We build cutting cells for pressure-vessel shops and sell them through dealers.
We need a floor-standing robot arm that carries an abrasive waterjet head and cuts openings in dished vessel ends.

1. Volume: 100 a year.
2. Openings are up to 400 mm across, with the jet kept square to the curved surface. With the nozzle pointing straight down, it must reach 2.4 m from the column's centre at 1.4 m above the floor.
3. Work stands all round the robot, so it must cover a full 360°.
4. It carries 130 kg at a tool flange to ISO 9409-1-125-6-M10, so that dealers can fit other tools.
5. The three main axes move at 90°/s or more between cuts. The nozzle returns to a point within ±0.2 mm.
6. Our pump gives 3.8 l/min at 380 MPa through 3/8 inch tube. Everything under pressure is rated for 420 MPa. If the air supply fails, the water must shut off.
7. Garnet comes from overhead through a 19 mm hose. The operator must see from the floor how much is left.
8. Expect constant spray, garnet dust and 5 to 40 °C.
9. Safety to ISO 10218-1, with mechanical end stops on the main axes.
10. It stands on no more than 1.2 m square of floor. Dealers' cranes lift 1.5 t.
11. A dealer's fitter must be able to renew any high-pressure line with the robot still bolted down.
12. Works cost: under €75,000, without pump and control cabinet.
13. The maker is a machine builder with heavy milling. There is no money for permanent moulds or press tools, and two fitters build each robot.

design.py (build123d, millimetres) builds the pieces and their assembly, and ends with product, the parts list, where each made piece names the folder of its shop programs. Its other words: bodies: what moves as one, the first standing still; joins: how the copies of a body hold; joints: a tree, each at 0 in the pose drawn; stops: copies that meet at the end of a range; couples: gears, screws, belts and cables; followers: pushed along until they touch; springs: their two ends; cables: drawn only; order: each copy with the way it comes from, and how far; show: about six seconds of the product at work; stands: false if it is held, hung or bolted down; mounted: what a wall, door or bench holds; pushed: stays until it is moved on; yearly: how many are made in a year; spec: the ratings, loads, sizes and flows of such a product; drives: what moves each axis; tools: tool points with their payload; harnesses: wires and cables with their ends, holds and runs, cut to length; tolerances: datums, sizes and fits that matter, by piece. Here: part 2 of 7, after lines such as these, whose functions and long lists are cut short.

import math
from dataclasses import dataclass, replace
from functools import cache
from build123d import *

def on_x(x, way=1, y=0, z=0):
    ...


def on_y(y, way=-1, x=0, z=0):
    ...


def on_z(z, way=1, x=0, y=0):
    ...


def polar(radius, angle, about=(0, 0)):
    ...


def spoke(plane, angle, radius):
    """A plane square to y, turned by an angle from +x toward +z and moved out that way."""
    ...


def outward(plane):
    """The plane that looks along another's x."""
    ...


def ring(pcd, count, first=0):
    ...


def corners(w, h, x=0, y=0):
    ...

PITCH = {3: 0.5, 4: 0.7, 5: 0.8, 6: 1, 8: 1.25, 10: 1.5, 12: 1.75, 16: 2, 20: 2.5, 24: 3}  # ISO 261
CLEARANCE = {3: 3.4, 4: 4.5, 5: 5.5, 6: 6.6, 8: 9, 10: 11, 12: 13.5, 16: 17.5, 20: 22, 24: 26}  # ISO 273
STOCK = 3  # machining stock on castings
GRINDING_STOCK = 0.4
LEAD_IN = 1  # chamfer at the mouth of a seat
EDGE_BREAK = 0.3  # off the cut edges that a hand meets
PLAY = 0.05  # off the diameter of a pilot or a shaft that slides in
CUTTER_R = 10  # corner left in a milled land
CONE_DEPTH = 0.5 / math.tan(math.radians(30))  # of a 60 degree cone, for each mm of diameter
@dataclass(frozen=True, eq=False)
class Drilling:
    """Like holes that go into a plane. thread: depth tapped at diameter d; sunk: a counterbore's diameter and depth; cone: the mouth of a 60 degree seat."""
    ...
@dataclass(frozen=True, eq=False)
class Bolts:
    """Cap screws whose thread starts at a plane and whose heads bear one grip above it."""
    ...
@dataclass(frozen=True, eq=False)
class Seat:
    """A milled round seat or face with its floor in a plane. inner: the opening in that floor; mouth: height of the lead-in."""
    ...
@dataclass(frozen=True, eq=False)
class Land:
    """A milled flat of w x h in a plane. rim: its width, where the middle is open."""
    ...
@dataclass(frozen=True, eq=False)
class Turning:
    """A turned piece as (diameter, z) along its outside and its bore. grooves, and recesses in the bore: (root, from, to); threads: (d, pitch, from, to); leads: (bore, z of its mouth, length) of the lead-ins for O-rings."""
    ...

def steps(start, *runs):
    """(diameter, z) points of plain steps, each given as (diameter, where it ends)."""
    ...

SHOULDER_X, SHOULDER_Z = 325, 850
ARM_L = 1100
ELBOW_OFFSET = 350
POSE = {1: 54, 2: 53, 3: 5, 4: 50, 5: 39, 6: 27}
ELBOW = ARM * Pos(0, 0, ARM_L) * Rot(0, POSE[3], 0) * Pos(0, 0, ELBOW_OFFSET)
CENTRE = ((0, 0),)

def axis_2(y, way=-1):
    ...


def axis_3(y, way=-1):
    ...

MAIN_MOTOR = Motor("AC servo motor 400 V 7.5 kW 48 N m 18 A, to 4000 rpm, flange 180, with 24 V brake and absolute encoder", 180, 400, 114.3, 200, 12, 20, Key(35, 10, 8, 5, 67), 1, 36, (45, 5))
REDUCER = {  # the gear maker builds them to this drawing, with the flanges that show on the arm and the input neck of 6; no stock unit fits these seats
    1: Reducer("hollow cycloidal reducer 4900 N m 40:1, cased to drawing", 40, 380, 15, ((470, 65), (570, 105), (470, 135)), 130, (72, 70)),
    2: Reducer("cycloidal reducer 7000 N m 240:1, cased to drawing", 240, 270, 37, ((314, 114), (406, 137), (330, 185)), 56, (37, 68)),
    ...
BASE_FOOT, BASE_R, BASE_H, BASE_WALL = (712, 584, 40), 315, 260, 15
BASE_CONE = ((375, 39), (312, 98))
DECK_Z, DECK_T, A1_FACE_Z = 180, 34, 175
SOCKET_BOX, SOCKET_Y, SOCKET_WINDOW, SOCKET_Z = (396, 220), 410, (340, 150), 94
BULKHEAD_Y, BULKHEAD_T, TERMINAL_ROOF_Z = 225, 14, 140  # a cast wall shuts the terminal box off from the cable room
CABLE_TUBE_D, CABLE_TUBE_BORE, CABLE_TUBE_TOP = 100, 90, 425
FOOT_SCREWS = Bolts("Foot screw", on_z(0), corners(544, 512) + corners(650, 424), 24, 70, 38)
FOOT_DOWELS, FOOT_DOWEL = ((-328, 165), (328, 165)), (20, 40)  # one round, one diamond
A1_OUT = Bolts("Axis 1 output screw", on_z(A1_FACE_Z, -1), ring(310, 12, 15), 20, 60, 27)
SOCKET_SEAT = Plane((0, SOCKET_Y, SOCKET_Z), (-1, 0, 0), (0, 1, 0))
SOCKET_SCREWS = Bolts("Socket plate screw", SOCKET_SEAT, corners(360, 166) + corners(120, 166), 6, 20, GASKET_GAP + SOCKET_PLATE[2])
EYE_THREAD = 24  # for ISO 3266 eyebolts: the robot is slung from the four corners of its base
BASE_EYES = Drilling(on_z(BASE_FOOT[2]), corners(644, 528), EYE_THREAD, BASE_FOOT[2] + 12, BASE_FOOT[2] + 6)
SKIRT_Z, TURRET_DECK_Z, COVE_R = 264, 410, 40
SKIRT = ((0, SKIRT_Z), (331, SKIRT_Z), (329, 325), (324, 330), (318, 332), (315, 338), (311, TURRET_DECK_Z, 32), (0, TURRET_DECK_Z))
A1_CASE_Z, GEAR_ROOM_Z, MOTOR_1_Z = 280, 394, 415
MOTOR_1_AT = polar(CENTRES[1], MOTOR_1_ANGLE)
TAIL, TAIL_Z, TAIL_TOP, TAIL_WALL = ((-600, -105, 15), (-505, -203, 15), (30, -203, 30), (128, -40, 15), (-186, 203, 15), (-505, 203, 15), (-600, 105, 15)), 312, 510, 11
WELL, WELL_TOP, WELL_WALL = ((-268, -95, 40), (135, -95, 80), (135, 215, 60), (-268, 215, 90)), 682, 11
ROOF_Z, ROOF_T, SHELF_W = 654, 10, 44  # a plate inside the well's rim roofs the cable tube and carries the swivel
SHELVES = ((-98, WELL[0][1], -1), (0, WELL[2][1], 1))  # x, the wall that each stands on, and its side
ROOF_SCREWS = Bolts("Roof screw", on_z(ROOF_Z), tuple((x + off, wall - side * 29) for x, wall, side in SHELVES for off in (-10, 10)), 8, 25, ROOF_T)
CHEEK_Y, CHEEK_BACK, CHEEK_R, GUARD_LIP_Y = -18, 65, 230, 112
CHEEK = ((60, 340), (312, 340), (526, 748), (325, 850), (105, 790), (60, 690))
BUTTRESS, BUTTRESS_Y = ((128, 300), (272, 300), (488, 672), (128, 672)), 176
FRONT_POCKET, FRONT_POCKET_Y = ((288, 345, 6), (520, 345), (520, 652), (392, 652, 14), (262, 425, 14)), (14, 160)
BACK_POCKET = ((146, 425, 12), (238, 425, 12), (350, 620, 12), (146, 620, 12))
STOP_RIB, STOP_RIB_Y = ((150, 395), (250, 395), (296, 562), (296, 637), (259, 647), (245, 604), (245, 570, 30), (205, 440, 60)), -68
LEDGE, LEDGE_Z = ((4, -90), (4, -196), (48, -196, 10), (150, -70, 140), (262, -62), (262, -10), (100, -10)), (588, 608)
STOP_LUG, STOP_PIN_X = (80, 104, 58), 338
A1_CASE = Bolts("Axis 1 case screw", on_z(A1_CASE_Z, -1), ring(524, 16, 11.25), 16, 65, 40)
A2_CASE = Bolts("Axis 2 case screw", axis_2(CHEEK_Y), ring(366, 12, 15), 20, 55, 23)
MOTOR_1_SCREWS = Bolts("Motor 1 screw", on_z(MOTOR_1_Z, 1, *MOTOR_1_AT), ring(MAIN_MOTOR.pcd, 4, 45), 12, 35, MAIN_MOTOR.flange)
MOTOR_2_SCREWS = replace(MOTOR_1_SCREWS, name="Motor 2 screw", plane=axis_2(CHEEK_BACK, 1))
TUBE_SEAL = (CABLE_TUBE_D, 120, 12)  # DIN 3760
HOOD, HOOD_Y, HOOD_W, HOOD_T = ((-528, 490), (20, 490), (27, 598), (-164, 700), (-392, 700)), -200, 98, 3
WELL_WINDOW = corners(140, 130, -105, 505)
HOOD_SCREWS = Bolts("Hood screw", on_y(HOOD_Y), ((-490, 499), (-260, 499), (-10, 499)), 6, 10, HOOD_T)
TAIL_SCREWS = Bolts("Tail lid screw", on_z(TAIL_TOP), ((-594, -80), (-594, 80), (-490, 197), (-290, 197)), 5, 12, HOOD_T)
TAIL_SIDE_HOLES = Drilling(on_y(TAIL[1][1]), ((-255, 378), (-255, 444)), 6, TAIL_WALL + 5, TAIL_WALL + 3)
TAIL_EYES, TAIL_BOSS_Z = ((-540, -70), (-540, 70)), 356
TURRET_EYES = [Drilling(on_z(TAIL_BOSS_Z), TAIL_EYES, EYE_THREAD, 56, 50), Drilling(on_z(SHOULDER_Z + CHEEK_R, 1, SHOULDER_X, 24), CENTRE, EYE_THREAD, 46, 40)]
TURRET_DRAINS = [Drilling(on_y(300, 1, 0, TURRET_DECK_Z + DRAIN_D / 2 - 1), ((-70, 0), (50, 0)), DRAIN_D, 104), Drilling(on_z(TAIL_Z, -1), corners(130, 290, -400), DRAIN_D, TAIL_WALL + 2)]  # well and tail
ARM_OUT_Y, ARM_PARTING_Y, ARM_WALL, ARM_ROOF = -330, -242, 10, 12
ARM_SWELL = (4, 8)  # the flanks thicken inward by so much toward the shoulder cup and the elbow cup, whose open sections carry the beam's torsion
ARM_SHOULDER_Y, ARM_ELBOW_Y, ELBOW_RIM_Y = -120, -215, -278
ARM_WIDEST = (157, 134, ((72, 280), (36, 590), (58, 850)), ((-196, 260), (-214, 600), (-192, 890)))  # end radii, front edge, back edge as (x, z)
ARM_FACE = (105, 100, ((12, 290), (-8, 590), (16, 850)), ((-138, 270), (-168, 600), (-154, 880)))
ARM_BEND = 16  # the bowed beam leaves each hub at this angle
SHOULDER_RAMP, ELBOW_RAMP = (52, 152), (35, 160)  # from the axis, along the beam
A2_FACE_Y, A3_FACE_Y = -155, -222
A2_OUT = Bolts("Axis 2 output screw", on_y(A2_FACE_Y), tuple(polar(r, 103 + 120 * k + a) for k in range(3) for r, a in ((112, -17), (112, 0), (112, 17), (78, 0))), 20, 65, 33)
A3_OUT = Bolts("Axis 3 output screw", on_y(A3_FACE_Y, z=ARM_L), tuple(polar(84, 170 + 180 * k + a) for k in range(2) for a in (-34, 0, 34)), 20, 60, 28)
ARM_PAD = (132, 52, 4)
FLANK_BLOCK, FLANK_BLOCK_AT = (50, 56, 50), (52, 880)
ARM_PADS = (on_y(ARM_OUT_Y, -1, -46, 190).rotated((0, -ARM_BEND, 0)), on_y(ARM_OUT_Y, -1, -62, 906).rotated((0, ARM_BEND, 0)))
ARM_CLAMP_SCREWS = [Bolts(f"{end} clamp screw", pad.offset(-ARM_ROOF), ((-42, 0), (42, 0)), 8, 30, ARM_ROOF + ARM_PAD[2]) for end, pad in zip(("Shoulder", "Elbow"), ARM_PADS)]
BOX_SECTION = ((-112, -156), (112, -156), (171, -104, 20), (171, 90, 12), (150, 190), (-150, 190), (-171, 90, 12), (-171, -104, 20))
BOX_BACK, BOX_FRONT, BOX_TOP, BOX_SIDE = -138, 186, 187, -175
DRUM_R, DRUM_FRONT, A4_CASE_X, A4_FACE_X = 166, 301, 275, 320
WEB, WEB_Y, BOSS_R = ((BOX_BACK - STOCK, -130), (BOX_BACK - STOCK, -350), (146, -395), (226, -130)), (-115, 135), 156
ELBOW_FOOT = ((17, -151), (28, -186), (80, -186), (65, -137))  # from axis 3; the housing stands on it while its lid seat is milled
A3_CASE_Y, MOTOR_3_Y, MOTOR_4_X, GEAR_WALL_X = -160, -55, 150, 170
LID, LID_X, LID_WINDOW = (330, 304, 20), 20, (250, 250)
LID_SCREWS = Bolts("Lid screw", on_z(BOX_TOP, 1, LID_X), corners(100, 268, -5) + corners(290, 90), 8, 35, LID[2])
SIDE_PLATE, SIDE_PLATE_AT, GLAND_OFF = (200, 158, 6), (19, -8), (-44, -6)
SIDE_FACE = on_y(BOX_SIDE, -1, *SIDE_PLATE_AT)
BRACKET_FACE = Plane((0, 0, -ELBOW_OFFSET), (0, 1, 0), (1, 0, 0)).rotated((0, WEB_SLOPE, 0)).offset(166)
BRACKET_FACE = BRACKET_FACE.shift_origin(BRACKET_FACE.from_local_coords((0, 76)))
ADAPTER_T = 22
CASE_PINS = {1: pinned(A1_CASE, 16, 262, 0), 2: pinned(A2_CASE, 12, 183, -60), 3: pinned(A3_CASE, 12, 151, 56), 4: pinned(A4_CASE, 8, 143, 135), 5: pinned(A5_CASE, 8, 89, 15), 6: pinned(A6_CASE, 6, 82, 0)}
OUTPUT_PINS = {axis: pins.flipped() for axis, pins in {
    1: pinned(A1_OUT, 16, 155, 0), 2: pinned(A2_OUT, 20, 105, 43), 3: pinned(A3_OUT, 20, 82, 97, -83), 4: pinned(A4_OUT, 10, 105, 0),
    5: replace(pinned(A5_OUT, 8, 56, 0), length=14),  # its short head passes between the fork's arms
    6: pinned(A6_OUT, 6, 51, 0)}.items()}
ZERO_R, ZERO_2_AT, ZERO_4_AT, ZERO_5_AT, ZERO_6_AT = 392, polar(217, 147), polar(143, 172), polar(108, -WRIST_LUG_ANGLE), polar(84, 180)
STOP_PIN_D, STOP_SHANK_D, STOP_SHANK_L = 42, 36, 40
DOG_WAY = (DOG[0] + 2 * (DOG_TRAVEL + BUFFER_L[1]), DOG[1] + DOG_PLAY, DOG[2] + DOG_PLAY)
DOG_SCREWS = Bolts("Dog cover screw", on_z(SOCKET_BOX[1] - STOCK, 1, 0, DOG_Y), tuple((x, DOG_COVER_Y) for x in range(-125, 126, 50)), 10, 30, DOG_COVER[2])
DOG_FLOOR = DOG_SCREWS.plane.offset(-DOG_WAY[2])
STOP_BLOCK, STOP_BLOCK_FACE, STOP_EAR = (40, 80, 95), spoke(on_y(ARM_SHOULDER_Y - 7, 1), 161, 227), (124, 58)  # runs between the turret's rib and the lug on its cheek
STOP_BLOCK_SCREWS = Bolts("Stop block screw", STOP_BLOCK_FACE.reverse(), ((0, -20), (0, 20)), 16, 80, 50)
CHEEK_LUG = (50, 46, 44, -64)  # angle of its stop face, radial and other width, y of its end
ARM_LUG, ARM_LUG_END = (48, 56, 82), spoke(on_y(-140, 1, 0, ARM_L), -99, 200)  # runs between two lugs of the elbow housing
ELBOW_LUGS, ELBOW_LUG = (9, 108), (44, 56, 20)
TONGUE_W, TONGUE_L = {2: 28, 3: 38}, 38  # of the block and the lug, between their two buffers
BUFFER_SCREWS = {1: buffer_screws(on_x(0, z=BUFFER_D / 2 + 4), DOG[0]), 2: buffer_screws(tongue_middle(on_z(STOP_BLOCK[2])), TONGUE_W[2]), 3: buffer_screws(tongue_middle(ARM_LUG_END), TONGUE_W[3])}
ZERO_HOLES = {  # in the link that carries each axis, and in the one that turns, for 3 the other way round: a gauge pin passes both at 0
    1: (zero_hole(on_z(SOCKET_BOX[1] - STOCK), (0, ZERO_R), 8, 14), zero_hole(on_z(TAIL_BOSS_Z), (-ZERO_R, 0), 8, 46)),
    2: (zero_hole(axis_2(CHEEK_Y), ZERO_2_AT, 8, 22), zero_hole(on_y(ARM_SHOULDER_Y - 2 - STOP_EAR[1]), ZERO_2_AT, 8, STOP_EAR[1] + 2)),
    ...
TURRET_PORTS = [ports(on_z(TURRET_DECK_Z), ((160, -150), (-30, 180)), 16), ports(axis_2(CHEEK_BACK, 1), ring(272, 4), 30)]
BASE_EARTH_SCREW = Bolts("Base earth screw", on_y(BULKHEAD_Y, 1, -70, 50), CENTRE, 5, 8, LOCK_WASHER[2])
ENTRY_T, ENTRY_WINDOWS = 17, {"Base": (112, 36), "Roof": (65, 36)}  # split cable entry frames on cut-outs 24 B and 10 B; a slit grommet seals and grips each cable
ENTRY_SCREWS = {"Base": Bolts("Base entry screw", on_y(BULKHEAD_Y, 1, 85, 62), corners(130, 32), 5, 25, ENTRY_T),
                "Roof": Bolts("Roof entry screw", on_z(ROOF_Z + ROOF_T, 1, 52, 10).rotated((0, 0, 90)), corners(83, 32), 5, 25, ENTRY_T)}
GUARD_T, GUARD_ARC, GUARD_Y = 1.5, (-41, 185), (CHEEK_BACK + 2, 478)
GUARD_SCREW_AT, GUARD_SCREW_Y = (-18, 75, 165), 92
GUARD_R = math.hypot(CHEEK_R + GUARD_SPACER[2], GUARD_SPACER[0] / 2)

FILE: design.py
GUARD_SCREWS = [Bolts("Guard screw", Plane((SHOULDER_X, GUARD_SCREW_Y, SHOULDER_Z), (0, 1, 0), (1, 0, 0)).rotated((0, -a, 0)).offset(CHEEK_R), CENTRE, 6, 16, GUARD_R + GUARD_T - CHEEK_R)
                for a in GUARD_SCREW_AT]
REEL_T, REEL_GAP, REEL_SEAM = 2, 80, 0.3
SHOULDER_REEL, ELBOW_REEL = (590, 440, 420), (560, 350, 330)  # discs, hub, opening
REEL_NOTCH = (86, 112, 245)  # from and to angle, radius
ELBOW_REEL_Y, BRACKET_START, REEL_ARM_L = 416, -130, 370
INLET_BAR, INLET_AT = (50, 316, 10), (184, 204)
INLET_SCREWS = Bolts("Inlet bar screw", on_z(MOTOR_1_Z, 1, *INLET_AT), ((-12, 14), (12, 14)), 8, 20, INLET_BAR[2])
UNION = (70, 36, 48)
UNION_SCREWS = Bolts("Union screw", on_z(0), ((-22, -10), (22, 10)), 6, 55, UNION[2])
INLET_UNION_Y, INLET_CLAMP_Y = 160, 300
PRESSURE_TUBE_D, PRESSURE_BORE = 9.5, 3.2  # 3/8 x 1/8 inch, cold-drawn 316, rated 420 MPa
INLET_D, INLET_CONE, TUBE_TIP_D = 3, 6.6, 5.6  # its 60 degree cone, and the seat in which that seals
TUBE_THREAD = (PRESSURE_TUBE_D, 1.058, 18)  # 3/8-24 UNF left-hand, and its length in a fitting's gland and collar
TUBE_REACH = TUBE_THREAD[2] + CONE_DEPTH * (INLET_CONE - TUBE_TIP_D)  # into a fitting
UNION_BORE_Z = 30
WATER_SWIVEL = "high-pressure angle swivel, 3/8 inch, 420 MPa"
SPINDLE_L, SPINDLE_FLATS, SPINDLE_NUT = 58, 24, (19, 14)
GLAND_NUT = (24, 20)
NUT_X = UNION[0] / 2 + GLAND_NUT[1]
TUBE_CLAMP = (37, 30, 27)  # DIN 3015, group 1
TUBE_CLAMP_SCREWS = Bolts("Tube clamp screw", on_z(0), ((-10, 0), (10, 0)), 6, 35, TUBE_CLAMP[2])
CLAMP_NUT = (6, 10, 5.2)  # ISO 4032
SHOULDER_DISC_Y, ELBOW_DISC_Y = GUARD_Y[1] + REEL_T + REEL_GAP, ELBOW_REEL_Y + REEL_T + REEL_GAP
REEL_CLAMPS = ((0, SHOULDER_DISC_Y, 265, (-70, -115)), (ARM_L, ELBOW_DISC_Y, 232, (-50, -5)))  # two anchor each spiral to its reel's outer disc: z, y, radius and angles in the lower arm's frame
LID_CLAMP_AT = (-100, 0)

# ---------------------------------------------------------------- water through axis 1
# The standpipe is straight, and stands in a guard tube that keeps the harnesses off it and leads a leak out under the stool plate.
# The guard's head holds the swivel's spindle by its flats. With the feed elbow off, swivel and standpipe draw out upward, and the robot stays where it is.

STOOL_HOLE_D = 300
BASE_FLOOR_D, BASE_FLOOR_T, BASE_FLOOR_Y = 536, 4, 205  # shuts the base from below; the harnesses glide on it
BASE_FLOOR_SCREWS = Bolts("Base floor screw", on_z(0), ring(510, 4, 45), 6, 16, BASE_FLOOR_T)
BASE_DRAINS = (8, ring(240, 6))
PIPE_GUARD_D, PIPE_GUARD_WALL, GUARD_SLEEVE = 16, 1.5, (20, 1.5, 568)  # the sleeve turns freely with the cables
SPINDLE_Z = ROOF_Z + ROOF_T - SPINDLE_L
GUARD_HEAD_Z, GUARD_HEAD_SEAT, GUARD_HEAD_L, GUARD_SOCKET = SPINDLE_Z - 30, 26, 64, 22
PIPE_GUARD_L = GUARD_HEAD_Z + GUARD_HEAD_SEAT
GUARD_HEAD_D, GUARD_HEAD_SCREW_Z = 34, 17
GUARD_HEAD = Turning(((24, 0), (GUARD_HEAD_D, 10), (GUARD_HEAD_D, GUARD_HEAD_L)))
FEED_ELBOW, FEED_Z = (30, 44), -50  # thickness, side
FEED_NUT_Z = FEED_ELBOW[1] / 2 + GLAND_NUT[1]
FEED_LUG = (50, 76, 6)  # its slots take up the standpipe's length
FEED_SCREWS = Bolts("Feed elbow screw", on_x(FEED_ELBOW[0] / 2, 1, 0, FEED_Z), ((-13, -12), (13, -12)), 6, 16, FEED_LUG[2])
STANDPIPE_Z = FEED_Z + FEED_NUT_Z - TUBE_REACH
STANDPIPE_L = SPINDLE_Z + TUBE_REACH - STANDPIPE_Z

# ---------------------------------------------------------------- abrasive feeder

LID_TOP = BOX_TOP + LID[2]
LINE_Y, LINE_Z, LID_UNION_X, SUPPORT_X = -100, LID_TOP + UNION_BORE_Z, 42, 82
SUPPORT = (168, 36, 46, 10, 84)  # length, width, height, sole, where the tower starts
SUPPORT_SCREWS = Bolts("Tube support screw", on_z(LID_TOP, 1, SUPPORT_X, LINE_Y), ((16, -10), (60, 10)), 6, 25, SUPPORT[3])
BOOM_Y, BOOM_T, BOOM_R, BOOM_FOOT, PIVOT = -68, 12, 18, 84, (222, 664)
BOOM = ((0, 240), (140, 240), (140, 580, 10), (252, 644, 14), (240, 700, 14), (122, 788, 20), (84, 788, 20), (0, 700, 20))
BOOM_SCREWS = Bolts("Boom screw", on_z(LID_TOP), corners(100, 24, 70, BOOM_Y + 56), 8, 25, BOOM_T)
HANGER = (44, 20, 244)  # its tail swings between two rubber rings
PIVOT_BUSH = (20, 23, 30, 1.5)  # bore, outside, and its flange
PIVOT_PIN = Turning(steps(0, (PIVOT_BUSH[0] - PLAY, HANGER[1] + PIVOT_BUSH[3] + 0.3), (PIVOT_BUSH[2], 28)))
FEEDER_TILT = 9
FEEDER_TURN = -POSE[2] - POSE[3] - FEEDER_TILT
FEEDER = ELBOW * Pos(PIVOT[0], BOOM_Y + BOOM_T + PIVOT_BUSH[3] + HANGER[1] / 2, PIVOT[1]) * Rot(0, FEEDER_TURN, 0)
# The feeder hangs plumb while the forearm points 62 to 105 down. Above that it rests on a ring, clear of the coil, and its funnel still feeds with the forearm 35 down.
FEEDER_SWING, SWING_R = 43, 150
SWING_RING, RING_NIP = (50, PIVOT_BUSH[0], 21.5), 0.2  # gives 7 mm at 1.4 kN when the full feeder meets it at axis 3's top speed
RING_ASIDE = math.degrees(math.asin(((HANGER[0] + SWING_RING[0]) / 2 - RING_NIP) / SWING_R))
PIVOT_SCREW = Bolts("Pivot screw", on_y(BOOM_Y + BOOM_T, -1, *PIVOT), (*CENTRE, *(polar(SWING_R, 90 - FEEDER_TURN + a) for a in (-RING_ASIDE, FEEDER_SWING + RING_ASIDE))), 12, 35, BOOM_T)
CAP_W, TOP_CAP_Z, BOTTOM_CAP_Z, CAP_RECESS = 150, (-97, -82), (-390, -365), 3
HOPPER_D, HOPPER_WALL, TIE_ROD_D = 140, 5, 10
HOPPER_GASKET, HOPPER_GAP = (HOPPER_D, HOPPER_D - 2 * HOPPER_WALL, 2), 1.6
TIE_ROD_L = TOP_CAP_Z[0] - BOTTOM_CAP_Z[1]
HOPPER_L = TIE_ROD_L + 2 * (CAP_RECESS - HOPPER_GAP)
FUNNEL_H, FUNNEL_WALL = 108, 2
METERING_D, METERING_T, BREATHER_D = 5, 6, 6  # the disc passes 380 g of garnet a minute; the air that carries it to the head enters under it
TIE_ROD = Turning(steps(0, (TIE_ROD_D, TIE_ROD_L)))
TOP_ROD_SCREWS = Bolts("Top rod screw", on_z(TOP_CAP_Z[0]), corners(128, 128), 6, 30, 15)
BOTTOM_ROD_SCREWS = Bolts("Bottom rod screw", on_z(BOTTOM_CAP_Z[1], -1), TOP_ROD_SCREWS.points, 6, 40, 25)
HANGER_SCREWS = Bolts("Hanger screw", on_z(TOP_CAP_Z[1], -1), ((-12, 0), (12, 0)), 8, 30, 12)
GARNET_INLET_X, GARNET_BORE, GATE_HOSE_D, GATE_HOSE_AT = -44, 8, 8, (-48, 0)
GATE_BLOCK, GATE_BLOCK_Z, GATE_Z, GATE_D, GATE_STROKE = (56, 80), (-590, BOTTOM_CAP_Z[0]), -480, 12, 12
GATE_BLOCK_SCREWS = Bolts("Gate block screw", on_z(GATE_BLOCK_Z[1]), corners(38, 60), 6, 35, 22)
PINCH_TUBE_D, PLUNGER_BORE = 12, 20  # garnet touches only the rubber tube, which the plunger presses shut
PINCH_TUBE_Z = GATE_BLOCK_Z[0] + 14 + METERING_T
ROD_THREAD = (10, 1.25, GATE_STROKE + 12, GATE_STROKE + 2)  # ISO 15552
PLUNGER = Turning(steps(ROD_THREAD[3], (PLUNGER_BORE - 1, 32.6)), edge=2)
GATE_BOX, GATE_CYLINDER_L, GATE_PORT_Z = (120, 2, 200), 140, -50
GROMMET_D = 11
GATE_CYLINDER = "air cylinder, bore 32, stroke 12, spring out, 6 bar"
GATE_FACE = on_x(-GATE_BLOCK[0] / 2 - GATE_BOX[1], 1, 0, GATE_Z)
GATE_SCREWS = Bolts("Gate cylinder screw", GATE_FACE, corners(32.5, 32.5), 6, 70, GATE_BLOCK[0] + GATE_BOX[1])  # ISO 15552, bore 32
GATE_BOX_PILLAR = Turning(steps(0, (18, 60)), steps(0, (CLEARANCE[8], 60)))
GATE_BOX_SCREW = Bolts("Gate box screw", on_x(GATE_FACE.origin.X - GATE_CYLINDER_L, -1, 0, GATE_Z), CENTRE, 8, 70, GATE_BOX[2] - GATE_CYLINDER_L + GATE_BOX[1])
FINE, RELIEF_D, GARNET_HOSE_D = 1.5, 17.5, 10
SPOUT = Turning(((17, -60), (17, -52), (52, -12), (52, 0), (20, 0), (20, 14)), grooves=((RELIEF_D, 0, 3),), threads=((20, FINE, 14, 3),))

# ---------------------------------------------------------------- cutting head

BAR, BAR_U = (22, 40, 356), 48
BAR_SCREWS = Bolts("Bar screw", on_z(ADAPTER_T, -1, BAR_U + BAR[0] / 2), ((0, -10), (0, 10)), 8, 30, 13)
VALVE_BLOCK, VALVE_Z, INLET_Z = (-38, BAR_U, 60), (270, 364), 326
INLET_DEPTH = 18  # cone-and-thread port for 3/8 inch tube
VALVE_SCREWS = Bolts("Valve block screw", on_x(BAR_U), ((0, 290), (0, 345)), 8, 35, BAR[0])
ACTUATOR = Turning(((94, 212), (94, 256), (76, 269), (24, 269), (24, 285)), steps(212, (76, 254), (14, 267), (6, 285)), 1, ((21.5, 269, 272),), threads=((24, FINE, 285, 272),),
                   leads=((76, 212, 3), (14, 254, 1.5)))
ACTUATOR_CAP = Turning(((30, 115), (30, 135), (56, 135), (66, 145), (66, 192), (80, 200), (94, 200), (94, 212), (76 - PLAY, 212), (76 - PLAY, 217)), steps(115, (8.5, 131), (14, 150), (52, 217)),
                       leads=((14, 150, -1.5),))
ACTUATOR_SCREWS = Bolts("Actuator screw", on_z(212, -1), ring(87, 6, 30), 3, 20, 12)
PISTON = Turning(steps(134, (14 - PLAY, 156), (32, 234), (76 - 2 * PLAY, 248), (14 - PLAY, 264)), grooves=((11.6, 141, 143), (71.2, 239, 243), (11.6, 259, 261)))
PISTON_AIR = (Drilling(on_z(134, -1), CENTRE, 8, 92), Drilling(on_z(248, 1, 14).rotated((0, 27, 0)).offset(2), CENTRE, 4, 30, sunk=(7, 4.5)), Drilling(on_z(264), CENTRE, 4, 12, 9.5))
SPRING = {"wire": 9, "outer": 51, "active_coils": 5.5, "free_length": 99, "fitted_length": 84, "ends": "closed"}  # shuts with 2110 N, against 1320 N of water at 420 MPa
SPRING_Z, VALVE_LIFT, SEAT_Z = 150, 3, (342, 349)
NEEDLE_THREAD = (4, PITCH[4], 256, 264)
STEM_RING, PISTON_RING = (11.5, 1.5), (71, 3)
NEEDLE_D, INSERT_D, ORIFICE_D, FOCUS_BORE = 2, 18.4, 0.33, 1
CHAMBER_D, NOZZLE_BORE, WEEP_D, SEAL_Z, GUIDE_Z = 5, 4, 3, 295, 318
SEAL_LAND = 8  # the hardened inserts seal metal to metal on lands 1 high, each clamped with 22 kN
PRESSURE_HRC = 35  # aged to H1025; the bores are polished by abrasive flow, which rounds the cross bore, and autofrettaged
NOZZLE_TUBE = Turning(steps(349, (20, 365), (24, 499), (20, 515)), steps(349, (NOZZLE_BORE, 515)), 1, ((RELIEF_D, 361, 365), (RELIEF_D, 499, 503)), threads=((20, FINE, 349, 361), (20, FINE, 515, 503)))
MIXING_BODY = Turning(((40, 500), (40, 536), (54, 551), (54, 562), (44, 568), (44, 590), (36, 596), (20, 596), (20, 616)), (), 1, ((RELIEF_D, 596, 599),), threads=((20, FINE, 616, 599),))
FOCUS_D, FOCUS_Z = 9.45, (570, 671.6)
JET_BORE = FOCUS_D + 0.01  # one reamed bore lines up orifice, liner and focusing tube
ORIFICE_Z, LINER_Z, LINER_BORE, NIPPLE_REACH = 522, 530, 6, 20
NOZZLE_NUT = Turning(steps(601, (31, 636)), (), 1)
ABRASIVE_PORT = on_x(-22.5, -1, 0, 544).rotated((0, -25, 0))

# ---------------------------------------------------------------- tubes and hoses

AIR_HOSE_D, SUPPLY_HOSE_D = 12, 28
SWIVEL_TUBE = ((0, 195, 694), (25, 262, 640), (105, 245, 560), (170, 240, 490))
WEAR_SLEEVE_D = 12  # polyamide, on the turns that slide in the reels
LINK_TUBE = ((-168, 496, 214), (-120, 520, 300), (225, 460, 920))  # from reel to reel, in the lower arm's frame
INLET_TUBE, RISER_TUBE, HEAD_TUBE = ((232, 584, 444), (312, 574, 482), (325, 550, 545)), ((190, 450, -60), (20, 300, 190), (-90, 130, 224), (-70, -78, 232)), ((5, 114, 230), (0, 99, 308))
GATE_HOSE = ((0, -62, -494), (-22, -78, -525), (-70, -72, -580), (-145, -10, -620), (-285, 110, -610))
COIL = (  # round the forearm, in the elbow housing's frame, eight points a turn; the fork turns inside it with 13 to spare
    (335, -10, 250), (305, -150, 165), (325, -215, -35), (385, -150, -245), (485, 0, -360), (580, 150, -300), (625, 215, -85), (605, 150, 140),
    (565, 0, 235), (570, -165, 155), (585, -230, -30), (610, -165, -225), (665, 0, -340), (740, 165, -285), (760, 230, -70), (765, 165, 155),
    (760, 0, 245), (775, -170, 165), (790, -240, -25), (805, -170, -230), (815, 0, -350), (835, 170, -290), (835, 250, -75), (855, 185, 155),
    (905, -5, 255), (960, -200, 170), (990, -275, -30), (985, -185, -235), (950, 5, -355), (955, 185, -305), (1000, 265, -85), (1070, 215, 150),
    (1185, -5, 260), (1240, -205, 170), (1245, -280, -20), (1180, -185, -230), (1125, 10, -345), (1070, 160, -255), (1080, 270, -25), (1195, 230, 170))
WRIST_LOOP = ((325, -190, -120), (345, -10, -50), (225, 155, 30), (-10, 265, 85), (-200, 265, 110), (-330, 195, 90), (-360, 110, 45), (-250, 15, -20), (-105, 90, -50), (-15, 135, 0), (10, 140, 95))
GARNET_FALL, GARNET_BOW = ((900, 20, 300), (880, 200, 200), (860, 330, -120)), ((-365, -285, -150), (-445, -190, 5), (-440, -60, 190), (-330, 20, 365), (-190, 20, 465))
AIR_LEAD = ((40, 330, -430), (220, 240, -410), (370, 190, -335), (490, 200, -220), (490, 200, -40), (450, 170, 80), (400, 80, 195))
SUPPLY_LEAD, SUPPLY_DROP = ((120, 50, 510), (60, 160, 275)), ((-65, 235, -110), (-175, 310, -270))
SUPPLY_SAG, SUPPLY_RISE = ((-160, 320, -530), (-200, 300, -745), (-385, 300, -905)), ((375, 95, 3425), (235, 200, 3855), (180, 238, 4200), (160, 250, 4650))
HOSE_TIES, HOSE_TIE_D = (1, 3, 5, 6, 9, 11, 18, 24, 26, 29, 33, 35, 36, 40, 41, 43, 45, 47, 48), 4  # at these points of the coil and the wrist loop
SUPPLY_TIES = (2, 3, 5)  # at these points of the overhead hoses


# ---------------------------------------------------------------- features

def outline(points, radius=0):
    """A face through points (x, y) or (x, y, corner radius)."""
    if sum(a[0] * b[1] - b[0] * a[1] for a, b in zip(points, (*points[1:], points[0]))) < 0:
        points = points[::-1]
    with BuildSketch() as sketch:
        Polygon(*(p[:2] for p in points), align=None)
        for p in points:
            if r := p[2] if len(p) > 2 else radius:
                fillet(sketch.vertices().sort_by_distance((*p[:2], 0))[0], r)
    return sketch.face()


def disc(d, at=(0, 0)):
    return Face(Wire.make_circle(d / 2, on_z(0, 1, *at)))


def inset(face, by):
    return Face(face.outer_wire().offset_2d(-by))


def prism(face, plane, amount, taper=0, mode=Mode.ADD):
    return extrude(plane * face, abs(amount), plane.z_dir * math.copysign(1, amount), taper=taper, mode=mode)


def spin(points, plane=Plane.XY, mode=Mode.ADD):
    """Revolves a section of (radius, height) about the plane's normal."""
    return revolve(plane.location * (Plane.XZ * outline(points)), Axis(plane.origin, plane.z_dir), mode=mode)


def barrel(d, start, end, plane=Plane.XY, bore=0, mode=Mode.ADD):
    return spin(((bore / 2, start), (d / 2, start), (d / 2, end), (bore / 2, end)), plane, mode)


def blend(part, radius, where=lambda edge: True):
    """Fillets edges in which the last feature meets the rest."""
    fillet(part.edges(Select.NEW).filter_by(where), radius)


def break_edges(part, thickness):
    """Chamfers a sheet's cut edges on both sides; screw holes stay as cut."""
    sides = [face for face in part.faces() if not any(math.isclose(edge.length, thickness, abs_tol=0.01) for edge in face.edges())]
    edges = [edge for face in sides for wire in face.wires() if wire.length > 100 for edge in wire.edges()]
    chamfer([edge for edge in edges if edges.count(edge) == 1], EDGE_BREAK)


def turn(shape):
    outside = shape.profile(1)
    inside = shape.profile(-1) or [(0, outside[0][1]), (0, outside[-1][1])]
    spin([(d / 2, z) for d, z in outside + inside[::-1]])
    for root, start, end in shape.grooves:
        barrel(root + 12, start, end, bore=root, mode=Mode.SUBTRACT)
    for root, start, end in shape.recesses:
        barrel(root, start, end, mode=Mode.SUBTRACT)
    for (mouth, start), (d, end) in shape.lead_ins():
        spin(((0, start), (mouth / 2, start), (d / 2, end), (0, end)), mode=Mode.SUBTRACT)


def drill(*drillings):
    """Tapped holes stand at their major diameter; blind ones end in the drill's point of 118 degrees."""
    for hole in drillings:
        stages = [*([hole.sunk] if hole.sunk else []), *([(hole.d, hole.thread)] if hole.thread else []), (hole.core, hole.depth)]
        tip = hole.depth + (0 if hole.flat else 0.3 * hole.core)
        wall = ((hole.cone, 0), *steps(CONE_DEPTH * (hole.cone - hole.d), *stages)) if hole.cone else steps(0, *stages)
        tool = spin([(0, 0), *((d / 2, -z) for d, z in wall), (0, -tip)], mode=Mode.PRIVATE)
        add([hole.plane.location * Pos(*p) * tool for p in hole.points], mode=Mode.SUBTRACT, clean=False)


def machine(cuts):
    for cut in cuts:
        if isinstance(cut, Land):
            prism(outline(corners(cut.w, cut.h), CUTTER_R), cut.plane, cut.height + 1, mode=Mode.SUBTRACT)
            continue
        r, top = cut.d / 2, cut.height + 1
        wall = ((r, cut.mouth - LEAD_IN), (r + LEAD_IN + 0.2, cut.mouth + 0.2), (r, cut.mouth + 0.2)) if cut.mouth else ()
        spin(((0, 0), (r, 0), *wall, (r, top), (0, top)), cut.plane, Mode.SUBTRACT)


def plate(face, thickness, holes=(), drillings=(), brushed=False):
    """A flat piece on z = 0. holes: (diameter, points) that are cut with its outline; brushed: too large to tumble, so its edges are broken on the brush."""
    with BuildPart() as part:
        with BuildSketch():
            add(face)
            for d, points in holes:
                with Locations(*points):
                    Circle(d / 2, mode=Mode.SUBTRACT)
        extrude(amount=thickness)
        if brushed:
            break_edges(part, thickness)
        drill(*drillings)
    return part.part


def turned(shape, drillings=()):
    with BuildPart() as part:
        turn(shape)
        drill(*drillings)
    return part.part


def machined(outside, room, cuts, drillings):
    """A casting less its cores, then milled and drilled."""
    with BuildPart() as part:
        add(outside)
        add(room, mode=Mode.SUBTRACT)
        machine(cuts)
        drill(*drillings)
    return part.part


def through(bolts):
    return CLEARANCE[bolts.d], bolts.points


# ---------------------------------------------------------------- base

@cache
def base_outside():
    with BuildPart() as part:
        spin(((0, -STOCK), (452, -STOCK), (450, BASE_FOOT[2], 6), (BASE_CONE[0][0], BASE_FOOT[2], 30), BASE_CONE[1], (0, BASE_CONE[1][1])))
        prism(outline(corners(*BASE_FOOT[:2]), 12), on_z(-STOCK), 120, 1.5, Mode.INTERSECT)
        spin(((0, -STOCK), (BASE_R, -STOCK), (BASE_R - 5, BASE_H, 3), (0, BASE_H)))
        blend(part, 14)
        prism(outline(corners(SOCKET_BOX[0] + 8, 220, 0, SOCKET_Y - 90), 8), on_z(-STOCK), SOCKET_BOX[1] + STOCK, 1.1)
        blend(part, 8)
        split(bisect_by=on_y(SOCKET_Y + GRINDING_STOCK))
        inner = BASE_R - 5 - BASE_WALL
        spin(((0, DECK_Z + STOCK), (205, DECK_Z + STOCK, 3), (215, DECK_Z - 10, 6), (inner - 3, DECK_Z - 10, 10), (inner, BASE_H + 1), (0, BASE_H + 1)), mode=Mode.SUBTRACT)
    return part.part


@cache
def base_room():
    under, r = DECK_Z - DECK_T, CABLE_TUBE_D / 2 - STOCK
    with BuildPart() as part:
        spin(((0, -40), (275, -40), (275, 22, 6), (BASE_R - 16, 30, 8), (BASE_R - 17, under + 10, 14), (230, under + 10, 20), (200, under, 20), (r, under), (r, DECK_Z + 30), (0, DECK_Z + 30)))
        split(bisect_by=on_y(BULKHEAD_Y - BULKHEAD_T))
        floor = SOCKET_Z - SOCKET_WINDOW[1] / 2
        prism(outline(corners(*SOCKET_WINDOW), 16), SOCKET_SEAT.offset(40), -(SOCKET_Y + 40 - BASE_R))
        prism(outline(corners(SOCKET_WINDOW[0], TERMINAL_ROOF_Z - floor, 0, (TERMINAL_ROOF_Z + floor) / 2), 16), on_y(BASE_R), BASE_R - BULKHEAD_Y)
        prism(outline(corners(*ENTRY_WINDOWS["Base"]), 4), ENTRY_SCREWS["Base"].plane, -BULKHEAD_T)
    return part.part


BASE_CUTS = [
    Land("Sole", on_z(0, -1, 0, 50), 740, 760, rim=228),
    Seat("Screw face", A1_OUT.plane.offset(A1_OUT.grip), 350, inner=90),
    Seat("Deck", on_z(DECK_Z), 424, inner=360),
    Seat("Reducer pilot", on_z(A1_FACE_Z), REDUCER[1].carrier, 8, 90, DECK_Z - A1_FACE_Z, 8),
    Seat("Cable tube bore", on_z(DECK_Z - DECK_T - 1), CABLE_TUBE_D, 30, CABLE_TUBE_D, 30),
    Land("Dog cover seat", on_z(SOCKET_BOX[1] - STOCK, 1, 0, SOCKET_Y - 40), SOCKET_BOX[0] + 30, 108),
    Land("Dog way", DOG_FLOOR, *DOG_WAY[:2], DOG_WAY[2] + STOCK + 1),
    Land("Socket face", SOCKET_SEAT, SOCKET_BOX[0] + 30, SOCKET_BOX[1] + 30, GRINDING_STOCK),
]
BASE_HOLES = [FOOT_SCREWS.clear(sunk=24), A1_OUT.clear(), *(b.tapped() for b in (SOCKET_SCREWS, ENTRY_SCREWS["Base"], BASE_EARTH_SCREW, DOG_SCREWS)), BASE_EYES,
              Drilling(on_z(0, -1), FOOT_DOWELS, 20, 24, reamed=True), OUTPUT_PINS[1].under(), ZERO_HOLES[1][0]]


def make_base():
    return machined(base_outside(), base_room(), BASE_CUTS, BASE_HOLES)


# ---------------------------------------------------------------- turret

def deck_cove(plan):
    """The blend round the foot of a wall, running out toward the deck's edge."""
    with BuildPart() as part:
        barrel(1600, TURRET_DECK_Z - 10, TURRET_DECK_Z - 1)
        prism(inset(plan, 1), on_z(TURRET_DECK_Z - 5), 2 * COVE_R)
        blend(part, COVE_R)
        spin(((0, -5), (290, -5), (200, COVE_R + 5), (0, COVE_R + 5)), on_z(TURRET_DECK_Z), Mode.INTERSECT)
    return part.part

@cache
def turret_outside():
    with BuildPart() as cheek:
        prism(outline(CHEEK), on_y(CHEEK_Y + 4), CHEEK_Y + 4 - CHEEK_BACK)
        spin(((0, -CHEEK_Y + STOCK), (207, -CHEEK_Y + STOCK), (209, -CHEEK_Y - 4), (CHEEK_R, -CHEEK_Y - 4, 8), (CHEEK_R, -CHEEK_BACK), (0, -CHEEK_BACK)), axis_2(0))
        prism(outline(BUTTRESS, 8), on_y(CHEEK_Y + 8), CHEEK_Y + 8 - BUTTRESS_Y)
        spin(((CHEEK_R - 18, CHEEK_BACK - 5), (CHEEK_R, CHEEK_BACK - 5), (CHEEK_R, GUARD_LIP_Y, 3), (CHEEK_R - 18, GUARD_LIP_Y, 3)), axis_2(0, 1))
        prism(outline(corners(184, 184), 12), axis_2(CHEEK_BACK - 5, 1), 5 + STOCK)
    with BuildPart() as pockets:
        prism(outline(FRONT_POCKET), on_y(FRONT_POCKET_Y[0]), FRONT_POCKET_Y[0] - FRONT_POCKET_Y[1])
        prism(outline(BACK_POCKET), on_y(FRONT_POCKET_Y[0]), -BUTTRESS_Y - 20)
        fillet([e for f in pockets.faces().filter_by(Axis.Y) for e in f.edges()], 5)
    with BuildPart() as rib:
        prism(outline(STOP_RIB), on_y(STOP_RIB_Y), STOP_RIB_Y - CHEEK_Y - 12)
        fillet(rib.faces().sort_by(Axis.Y)[0].edges(), 6)
    with BuildPart() as part:
        prism(outline(TAIL), on_z(TAIL_Z), LEDGE_Z[1] - 4 - TAIL_Z)
        prism(outline(corners(800, 500, 6 - 400)), on_z(TAIL_TOP + STOCK), 100, mode=Mode.SUBTRACT)
        fillet(part.faces().sort_by(Axis.Z)[0].edges(), 8)
        add([deck_cove(outline(plan)) for plan in (TAIL, WELL)])
        prism(inset(outline([p[:2] for p in TAIL], 24), TAIL_WALL), on_z(TAIL_Z + TAIL_WALL), TAIL_TOP, mode=Mode.SUBTRACT)
        spin(SKIRT)
        prism(outline(WELL), on_z(TURRET_DECK_Z - 40), WELL_TOP - TURRET_DECK_Z + 40)
        add(cheek.part)
        add(rib.part)
        blend(part, 10, lambda edge: edge.length > 150)
        prism(outline(LEDGE), on_z(LEDGE_Z[0]), LEDGE_Z[1] - LEDGE_Z[0])
        prism(outline(corners(*STOP_LUG[:2], STOP_PIN_X - 10), 14), on_z(SKIRT_Z), STOP_LUG[2], 2)
        angle, w, h, y = CHEEK_LUG
        prism(outline(corners(w, h, 0, -h / 2), 5), spoke(axis_2(y), angle, CHEEK_R + 4), y - 30)
        add(pockets.part, mode=Mode.SUBTRACT)
        with BuildPart(mode=Mode.SUBTRACT) as well:
            prism(inset(outline(WELL), WELL_WALL), on_z(TURRET_DECK_Z), 400)
            fillet(well.faces().sort_by(Axis.Z)[0].edges(), 4)
            barrel(2 * CHEEK_R + 8, CHEEK_Y - 6, GUARD_LIP_Y + 2, axis_2(0, 1), mode=Mode.SUBTRACT)
        for d, at in ((178, (0, 0)), *((30, p) for p in MOTOR_1_SCREWS.points)):
            prism(disc(d, at), MOTOR_1_SCREWS.plane.offset(STOCK), -13)
        barrel(138, TURRET_DECK_Z - 5, MOTOR_1_Z + STOCK)
        prism(outline(corners(54, 50, INLET_AT[0], INLET_AT[1] + 18), 8), on_z(TURRET_DECK_Z - 14), MOTOR_1_Z + STOCK - TURRET_DECK_Z + 14)
        for place in (*TAIL_EYES, (-ZERO_R, 0)):
            prism(disc(2 * EYE_THREAD + 6, place), on_z(TAIL_Z + 5), TAIL_BOSS_Z - TAIL_Z - 5, 3)
        for x, wall, side in SHELVES:
            prism(outline([(wall - side * y, *rest) for y, *rest in ((2, 0), (44, 0), (44, -22, 6), (2, -60))]), on_x(x - SHELF_W / 2, z=ROOF_Z + STOCK), SHELF_W)
    return part.part


@cache
def turret_room():
    pilot, face = REDUCER[1].case[2][0] / 2 - STOCK, A1_CASE_Z - STOCK
    with BuildPart() as part:
        spin(((0, SKIRT_Z - 40), (304, SKIRT_Z - 40), (304, face), (pilot, face), (pilot, 316), (298, 316, 8), (297, GEAR_ROOM_Z, 20), (0, GEAR_ROOM_Z)))
        prism(outline(corners(120, 176, 306, 87), 10), on_z(316), 90, mode=Mode.SUBTRACT)
        prism(outline(WELL_WINDOW, 24), on_y(-70), 40)
        barrel(106, GEAR_ROOM_Z - 5, MOTOR_1_Z + 20)
        barrel(MAIN_MOTOR.pilot - 2 * STOCK, GEAR_ROOM_Z - 5, MOTOR_1_Z + 20, on_z(0, 1, *MOTOR_1_AT))
        spin(((0, -60), (162, -60), (162, 36, 4), (54, 36), (54, 90), (0, 90)), axis_2(0, 1))
    return part.part


TURRET_CUTS = [
    Seat("Reducer 1 face", A1_CASE.plane, 600, inner=460),
    Seat("Reducer 1 pilot", A1_CASE.plane.offset(-34), REDUCER[1].case[2][0], 34, 460, 34),
    Land("Inlet bar pad", on_z(MOTOR_1_Z, 1, INLET_AT[0], INLET_AT[1] + 21), 60, 58),
    *(Seat("Motor 1 boss", Plane(MOTOR_1_SCREWS.plane.from_local_coords(p), (1, 0, 0)), 34) for p in MOTOR_1_SCREWS.points),
    Seat("Motor 1 face", MOTOR_1_SCREWS.plane, 182, inner=100),
    Seat("Seal boss", on_z(MOTOR_1_Z), 142, inner=102),
    Seat("Motor 1 pilot", MOTOR_1_SCREWS.plane.offset(-30), MAIN_MOTOR.pilot, 30, MAIN_MOTOR.pilot, 30),
    Seat("Seal seat", on_z(MOTOR_1_Z - TUBE_SEAL[2]), TUBE_SEAL[1], TUBE_SEAL[2], 104, TUBE_SEAL[2], TUBE_SEAL[2]),
    *(Land("Roof shelf", on_z(ROOF_Z, 1, x, wall - side * 33), SHELF_W + 24, 40) for x, wall, side in SHELVES),
    Land("Tail rim", on_z(TAIL_TOP, 1, -548), 124, 430),
    Land("Lid rim", on_z(TAIL_TOP, 1, -386, 197), 240, 40),
    Land("Hood rim", on_z(TAIL_TOP, 1, -262, -197), 488, 40),
    Seat("Reducer 2 face", A2_CASE.plane, 420, inner=320),
    Seat("Reducer 2 pilot", A2_CASE.plane.offset(-50), REDUCER[2].case[2][0], 50, 320, 50),
    Land("Hood seat", on_y(HOOD_Y, -1, -250, 550), 590, 128),
    Land("Motor 2 face", MOTOR_2_SCREWS.plane, 190, 190, rim=60),
    Seat("Motor 2 pilot", MOTOR_2_SCREWS.plane.offset(-30), MAIN_MOTOR.pilot, 30, MAIN_MOTOR.pilot, 30),
]


def turret_holes():
    screws = (A1_CASE, A2_CASE, MOTOR_1_SCREWS, MOTOR_2_SCREWS, TAIL_SCREWS, INLET_SCREWS, ROOF_SCREWS)
    return [*(b.tapped() for b in screws), HOOD_SCREWS.tapped(through=9), *(b.tapped(through=20) for b in GUARD_SCREWS), *TURRET_PORTS,
            *TURRET_DRAINS, *TURRET_EYES, TAIL_SIDE_HOLES, Drilling(on_z(SKIRT_Z, -1, STOP_PIN_X), CENTRE, STOP_SHANK_D, STOP_SHANK_L + 1, reamed=True),
            CASE_PINS[1].under(), CASE_PINS[2].under(), ZERO_HOLES[1][1], ZERO_HOLES[2][0]]


def make_turret():
    return machined(turret_outside(), turret_room(), TURRET_CUTS, turret_holes())


# ---------------------------------------------------------------- lower arm

def arm_plan(shape, y, less=0, swell=(0, 0)):
    """The bowed outline at one level: an arc about each axis and a spline along each flank. swell: more off its two ends."""
    r2, r3, front, back = shape
    r2, r3, top = r2 - less - swell[0], r3 - less - swell[1], (0, ARM_L)
    insets = (less + swell[0] / 2, less, less + swell[1])
    front, back = ([(x + inward * by, z) for (x, z), by in zip(edge, insets)] for edge, inward in ((front, -1), (back, 1)))
    a, b, c, d = ARM_BEND + 4, -ARM_BEND - 2, 180 - ARM_BEND, 180 + ARM_BEND - 6
    with BuildSketch(on_y(y)) as sketch:
        with BuildLine():
            Spline(polar(r2, a), *front, polar(r3, b, top), tangents=(polar(1, a + 90), polar(1, b + 90)))
            ThreePointArc(polar(r3, b, top), polar(r3, 90, top), polar(r3, c, top))
            Spline(polar(r3, c, top), *back[::-1], polar(r2, d), tangents=(polar(1, c + 90), polar(1, d + 90)))
            ThreePointArc(polar(r2, d), polar(r2, 270), polar(r2, a))
        make_face()
    return sketch.sketch.face()


def arm_inner_side(depth):
    """All that lies beyond the arm's inner face, moved in by depth."""
    y2, y3 = ARM_SHOULDER_Y - depth, ARM_ELBOW_Y - depth
    prism(outline(((0, -300), (y2, -300), (y2, 175, 300), (y3, 900, 300), (y3, 1400), (0, 1400))), on_x(-300), 600, mode=Mode.SUBTRACT)


def arm_end(z, way, section):
    """Takes a section of (y, distance from the hub along the beam) off across the arm."""
    prism(outline([(y, way * s, *r) for y, s, *r in section]), on_x(0, z=z).rotated((0, -way * ARM_BEND, 0)).offset(-300), 600, mode=Mode.SUBTRACT)


@cache
def lower_arm_outside():
    with BuildPart() as part:
        loft([arm_plan(ARM_WIDEST, ARM_SHOULDER_Y + 10, 3), arm_plan(ARM_WIDEST, ARM_PARTING_Y), arm_plan(ARM_FACE, ARM_OUT_Y)], ruled=True)
        arm_inner_side(2)
        fillet(part.faces().sort_by(Axis.Y)[0].edges(), 8)
        for z, way, rim, (start, end) in ((0, 1, ARM_PARTING_Y - 4, SHOULDER_RAMP), (ARM_L, -1, ELBOW_RIM_Y, ELBOW_RAMP)):
            arm_end(z, way, ((rim, -200), (rim, start, 60), (2 * ARM_OUT_Y - rim, 2 * end - start), (2 * ARM_OUT_Y - rim, -200)))
        for z, y, r in ((0, ARM_SHOULDER_Y, ARM_WIDEST[0]), (ARM_L, ARM_ELBOW_Y, ARM_WIDEST[1])):
            spin(((0, -8), (r - 4, -8), (r - 5, STOCK), (0, STOCK)), on_y(y, 1, 0, z))
        prism(outline(corners(136, STOP_EAR[0], -44), 12), STOP_BLOCK_FACE.offset(5), -STOP_EAR[1])
        prism(outline(corners(*ARM_LUG[:2]), 5), ARM_LUG_END.offset(-TONGUE_L), TONGUE_L - ARM_LUG[2])
        prism(outline(corners(ARM_LUG[0], TONGUE_W[3]), 5), ARM_LUG_END, -TONGUE_L)
        pocket = REDUCER[2].carrier / 2 - STOCK
        spin(((0, STOCK), (pocket - 2, STOCK, 4), (pocket, 50), (0, 50)), on_y(A2_FACE_Y, 1), Mode.SUBTRACT)
        spin(((0, -16), (56, -16, 6), (62, 20), (0, 20)), on_y(A3_FACE_Y, 1, 0, ARM_L), Mode.SUBTRACT)
        for pad in ARM_PADS:
            prism(outline(corners(*ARM_PAD[:2]), 6), pad.offset(-2), ARM_PAD[2] + 2, 10)
        prism(outline(corners(*FLANK_BLOCK[:2], *FLANK_BLOCK_AT), 6), on_y(ARM_PARTING_Y), -FLANK_BLOCK[2], 2)
    return part.part


@cache
def lower_arm_room():
    roof, above = ARM_OUT_Y + ARM_ROOF, ARM_OUT_Y - 50
    with BuildPart() as outer_wall:
        prism(outline(corners(560, ARM_L - 40, 0, ARM_L / 2)), on_y(roof), roof - above + 1)
        for z, way, lip in ((0, 1, SHOULDER_RAMP[1] - 7), (ARM_L, -1, ELBOW_RAMP[1] - 15)):
            arm_end(z, way, corners(400, 400, roof, lip - 200))
    with BuildPart() as part:
        levels = ((ARM_WIDEST, ARM_SHOULDER_Y, ARM_WALL + 3), (ARM_WIDEST, ARM_PARTING_Y, ARM_WALL), *((ARM_FACE, y, ARM_WALL - 8) for y in (roof - 2, above)))
        loft([arm_plan(*level, ARM_SWELL) for level in levels], ruled=True)
        add(outer_wall.part, mode=Mode.SUBTRACT)
        arm_inner_side(ARM_WALL + 2)
        for z, bolts, r in ((0, A2_OUT, 162), (ARM_L, A3_OUT, 138)):
            spin(((0, -40), (r + 40, -40), (r, bolts.grip + 2, 20), (0, bolts.grip + 2)), bolts.plane, Mode.SUBTRACT)
        prism(outline(corners(150, 110), 20), ARM_LUG_END, -ARM_LUG[2] - 16, mode=Mode.SUBTRACT)
    return part.part


LOWER_ARM_CUTS = [
    Seat("Shoulder rim", on_y(ARM_SHOULDER_Y, 1), 312, inner=260),
    Seat("Shoulder pilot", on_y(A2_FACE_Y, 1), REDUCER[2].carrier, 35, 0, 35),
    Land("Stop block seat", STOP_BLOCK_FACE, STOP_BLOCK[0] + 30, STOP_BLOCK[1] + 0.2, 5),
    Seat("Elbow rim", on_y(ARM_ELBOW_Y, 1, 0, ARM_L), 266, inner=210),
    Seat("Elbow pilot", on_y(A3_FACE_Y, 1, 0, ARM_L), REDUCER[3].carrier, 10, 110, 7, 10),
]
ARM_DRAINS = [Drilling(on_y(ARM_SHOULDER_Y + 4, 1), ((-86, -178), (-6, -202)), 9, 40), Drilling(on_y(ARM_ELBOW_Y + 30, 1), ((-102, -918), (-40, -770)), 9, 50)]
LOWER_ARM_HOLES = [A2_OUT.clear(sunk=3, depth=42), A3_OUT.clear(sunk=3, depth=48), STOP_BLOCK_SCREWS.clear(sunk=3, depth=STOP_EAR[1]), *(b.clear() for b in ARM_CLAMP_SCREWS), *ARM_DRAINS]
ARM_EYES = [Drilling(plane, CENTRE, 16, 29, 25) for plane in (outward(STOP_BLOCK_FACE.offset(-26)).offset(24), outward(spoke(on_y(-238, z=ARM_L), 180 - ARM_BEND, ARM_WIDEST[1])))]  # for eyebolts
ARM_FLANK_HOLE = Drilling(on_x(117, 1, -228, 141).rotated((0, -20, 0)), CENTRE, 8, 22, 18)
LOWER_ARM_FITS = [OUTPUT_PINS[2].under(), OUTPUT_PINS[3].under(A3_OUT.grip + 2), ZERO_HOLES[2][1], ZERO_HOLES[3][1], *(b.tapped() for b in BUFFER_SCREWS[3]), *ARM_EYES, ARM_FLANK_HOLE]


def make_lower_arm():
    return machined(lower_arm_outside(), lower_arm_room(), LOWER_ARM_CUTS, LOWER_ARM_HOLES + LOWER_ARM_FITS)


# ---------------------------------------------------------------- elbow housing

@cache
def elbow_outside():
    with BuildSketch() as web:
        add(outline(WEB))
        with Locations((0, -ELBOW_OFFSET)):
            Circle(BOSS_R)
    with BuildPart() as neck:
        prism(web.face(), on_y(WEB_Y[1] + STOCK), WEB_Y[1] + STOCK - WEB_Y[0])
        fillet(neck.faces().sort_by(Axis.Y)[0].edges().sort_by(Axis.X)[-1], 8)
    with BuildPart() as part:
        prism(outline(BOX_SECTION), on_x(BOX_BACK - STOCK), BOX_FRONT - BOX_BACK + STOCK)
        with BuildPart(mode=Mode.SUBTRACT):
            spin(((230, 110), (168, BOX_FRONT + 1), (230, BOX_FRONT + 1)), on_x(0))
            prism(outline(corners(600, 600)), on_z(88), 200, mode=Mode.SUBTRACT)
        spin(((0, 120), (168, 120), (174, 170, 100), (DRUM_R, DRUM_FRONT + STOCK), (0, DRUM_FRONT + STOCK)), on_x(0))
        blend(part, 10, lambda edge: edge.length > 300)
        add(neck.part)
        blend(part, 24, lambda edge: edge.length > 280)
        spin(((0, 90), (BOSS_R - 2, 90), (170, 118, 10), (168, STOCK - A3_CASE_Y), (0, STOCK - A3_CASE_Y)), axis_3(0))
        for y, w in ((-96, 72), (104, 60)):
            prism(outline(corners(w, 230, y, 15), 8), BRACKET_FACE, -19)
        prism(outline(corners(SIDE_PLATE[0] + 22, SIDE_PLATE[1] + 22), 8), SIDE_FACE.offset(STOCK), -24)
        for x, y in LID_SCREWS.points[:4]:
            spin(((0, -44), (6, -44), (17, -20), (17, STOCK), (0, STOCK)), on_z(BOX_TOP, 1, LID_X + x, y + math.copysign(6, y)))
        reach, width, rise = ELBOW_LUG
        for angle in ELBOW_LUGS:
            root = spoke(axis_3(A3_CASE_Y + 2), angle, 196)
            prism(outline(corners(reach + 22, width, -11), 5), root, -24 if angle < 90 else -48)
            prism(outline(corners(reach, width), 5), root, rise)
        prism(outline(ELBOW_FOOT, 4), axis_3(A3_CASE_Y + 26), -28)
        prism(outline(corners(130, 110, 7, 60), 16), BRACKET_FACE.offset(10), -36, mode=Mode.SUBTRACT)
    return part.part
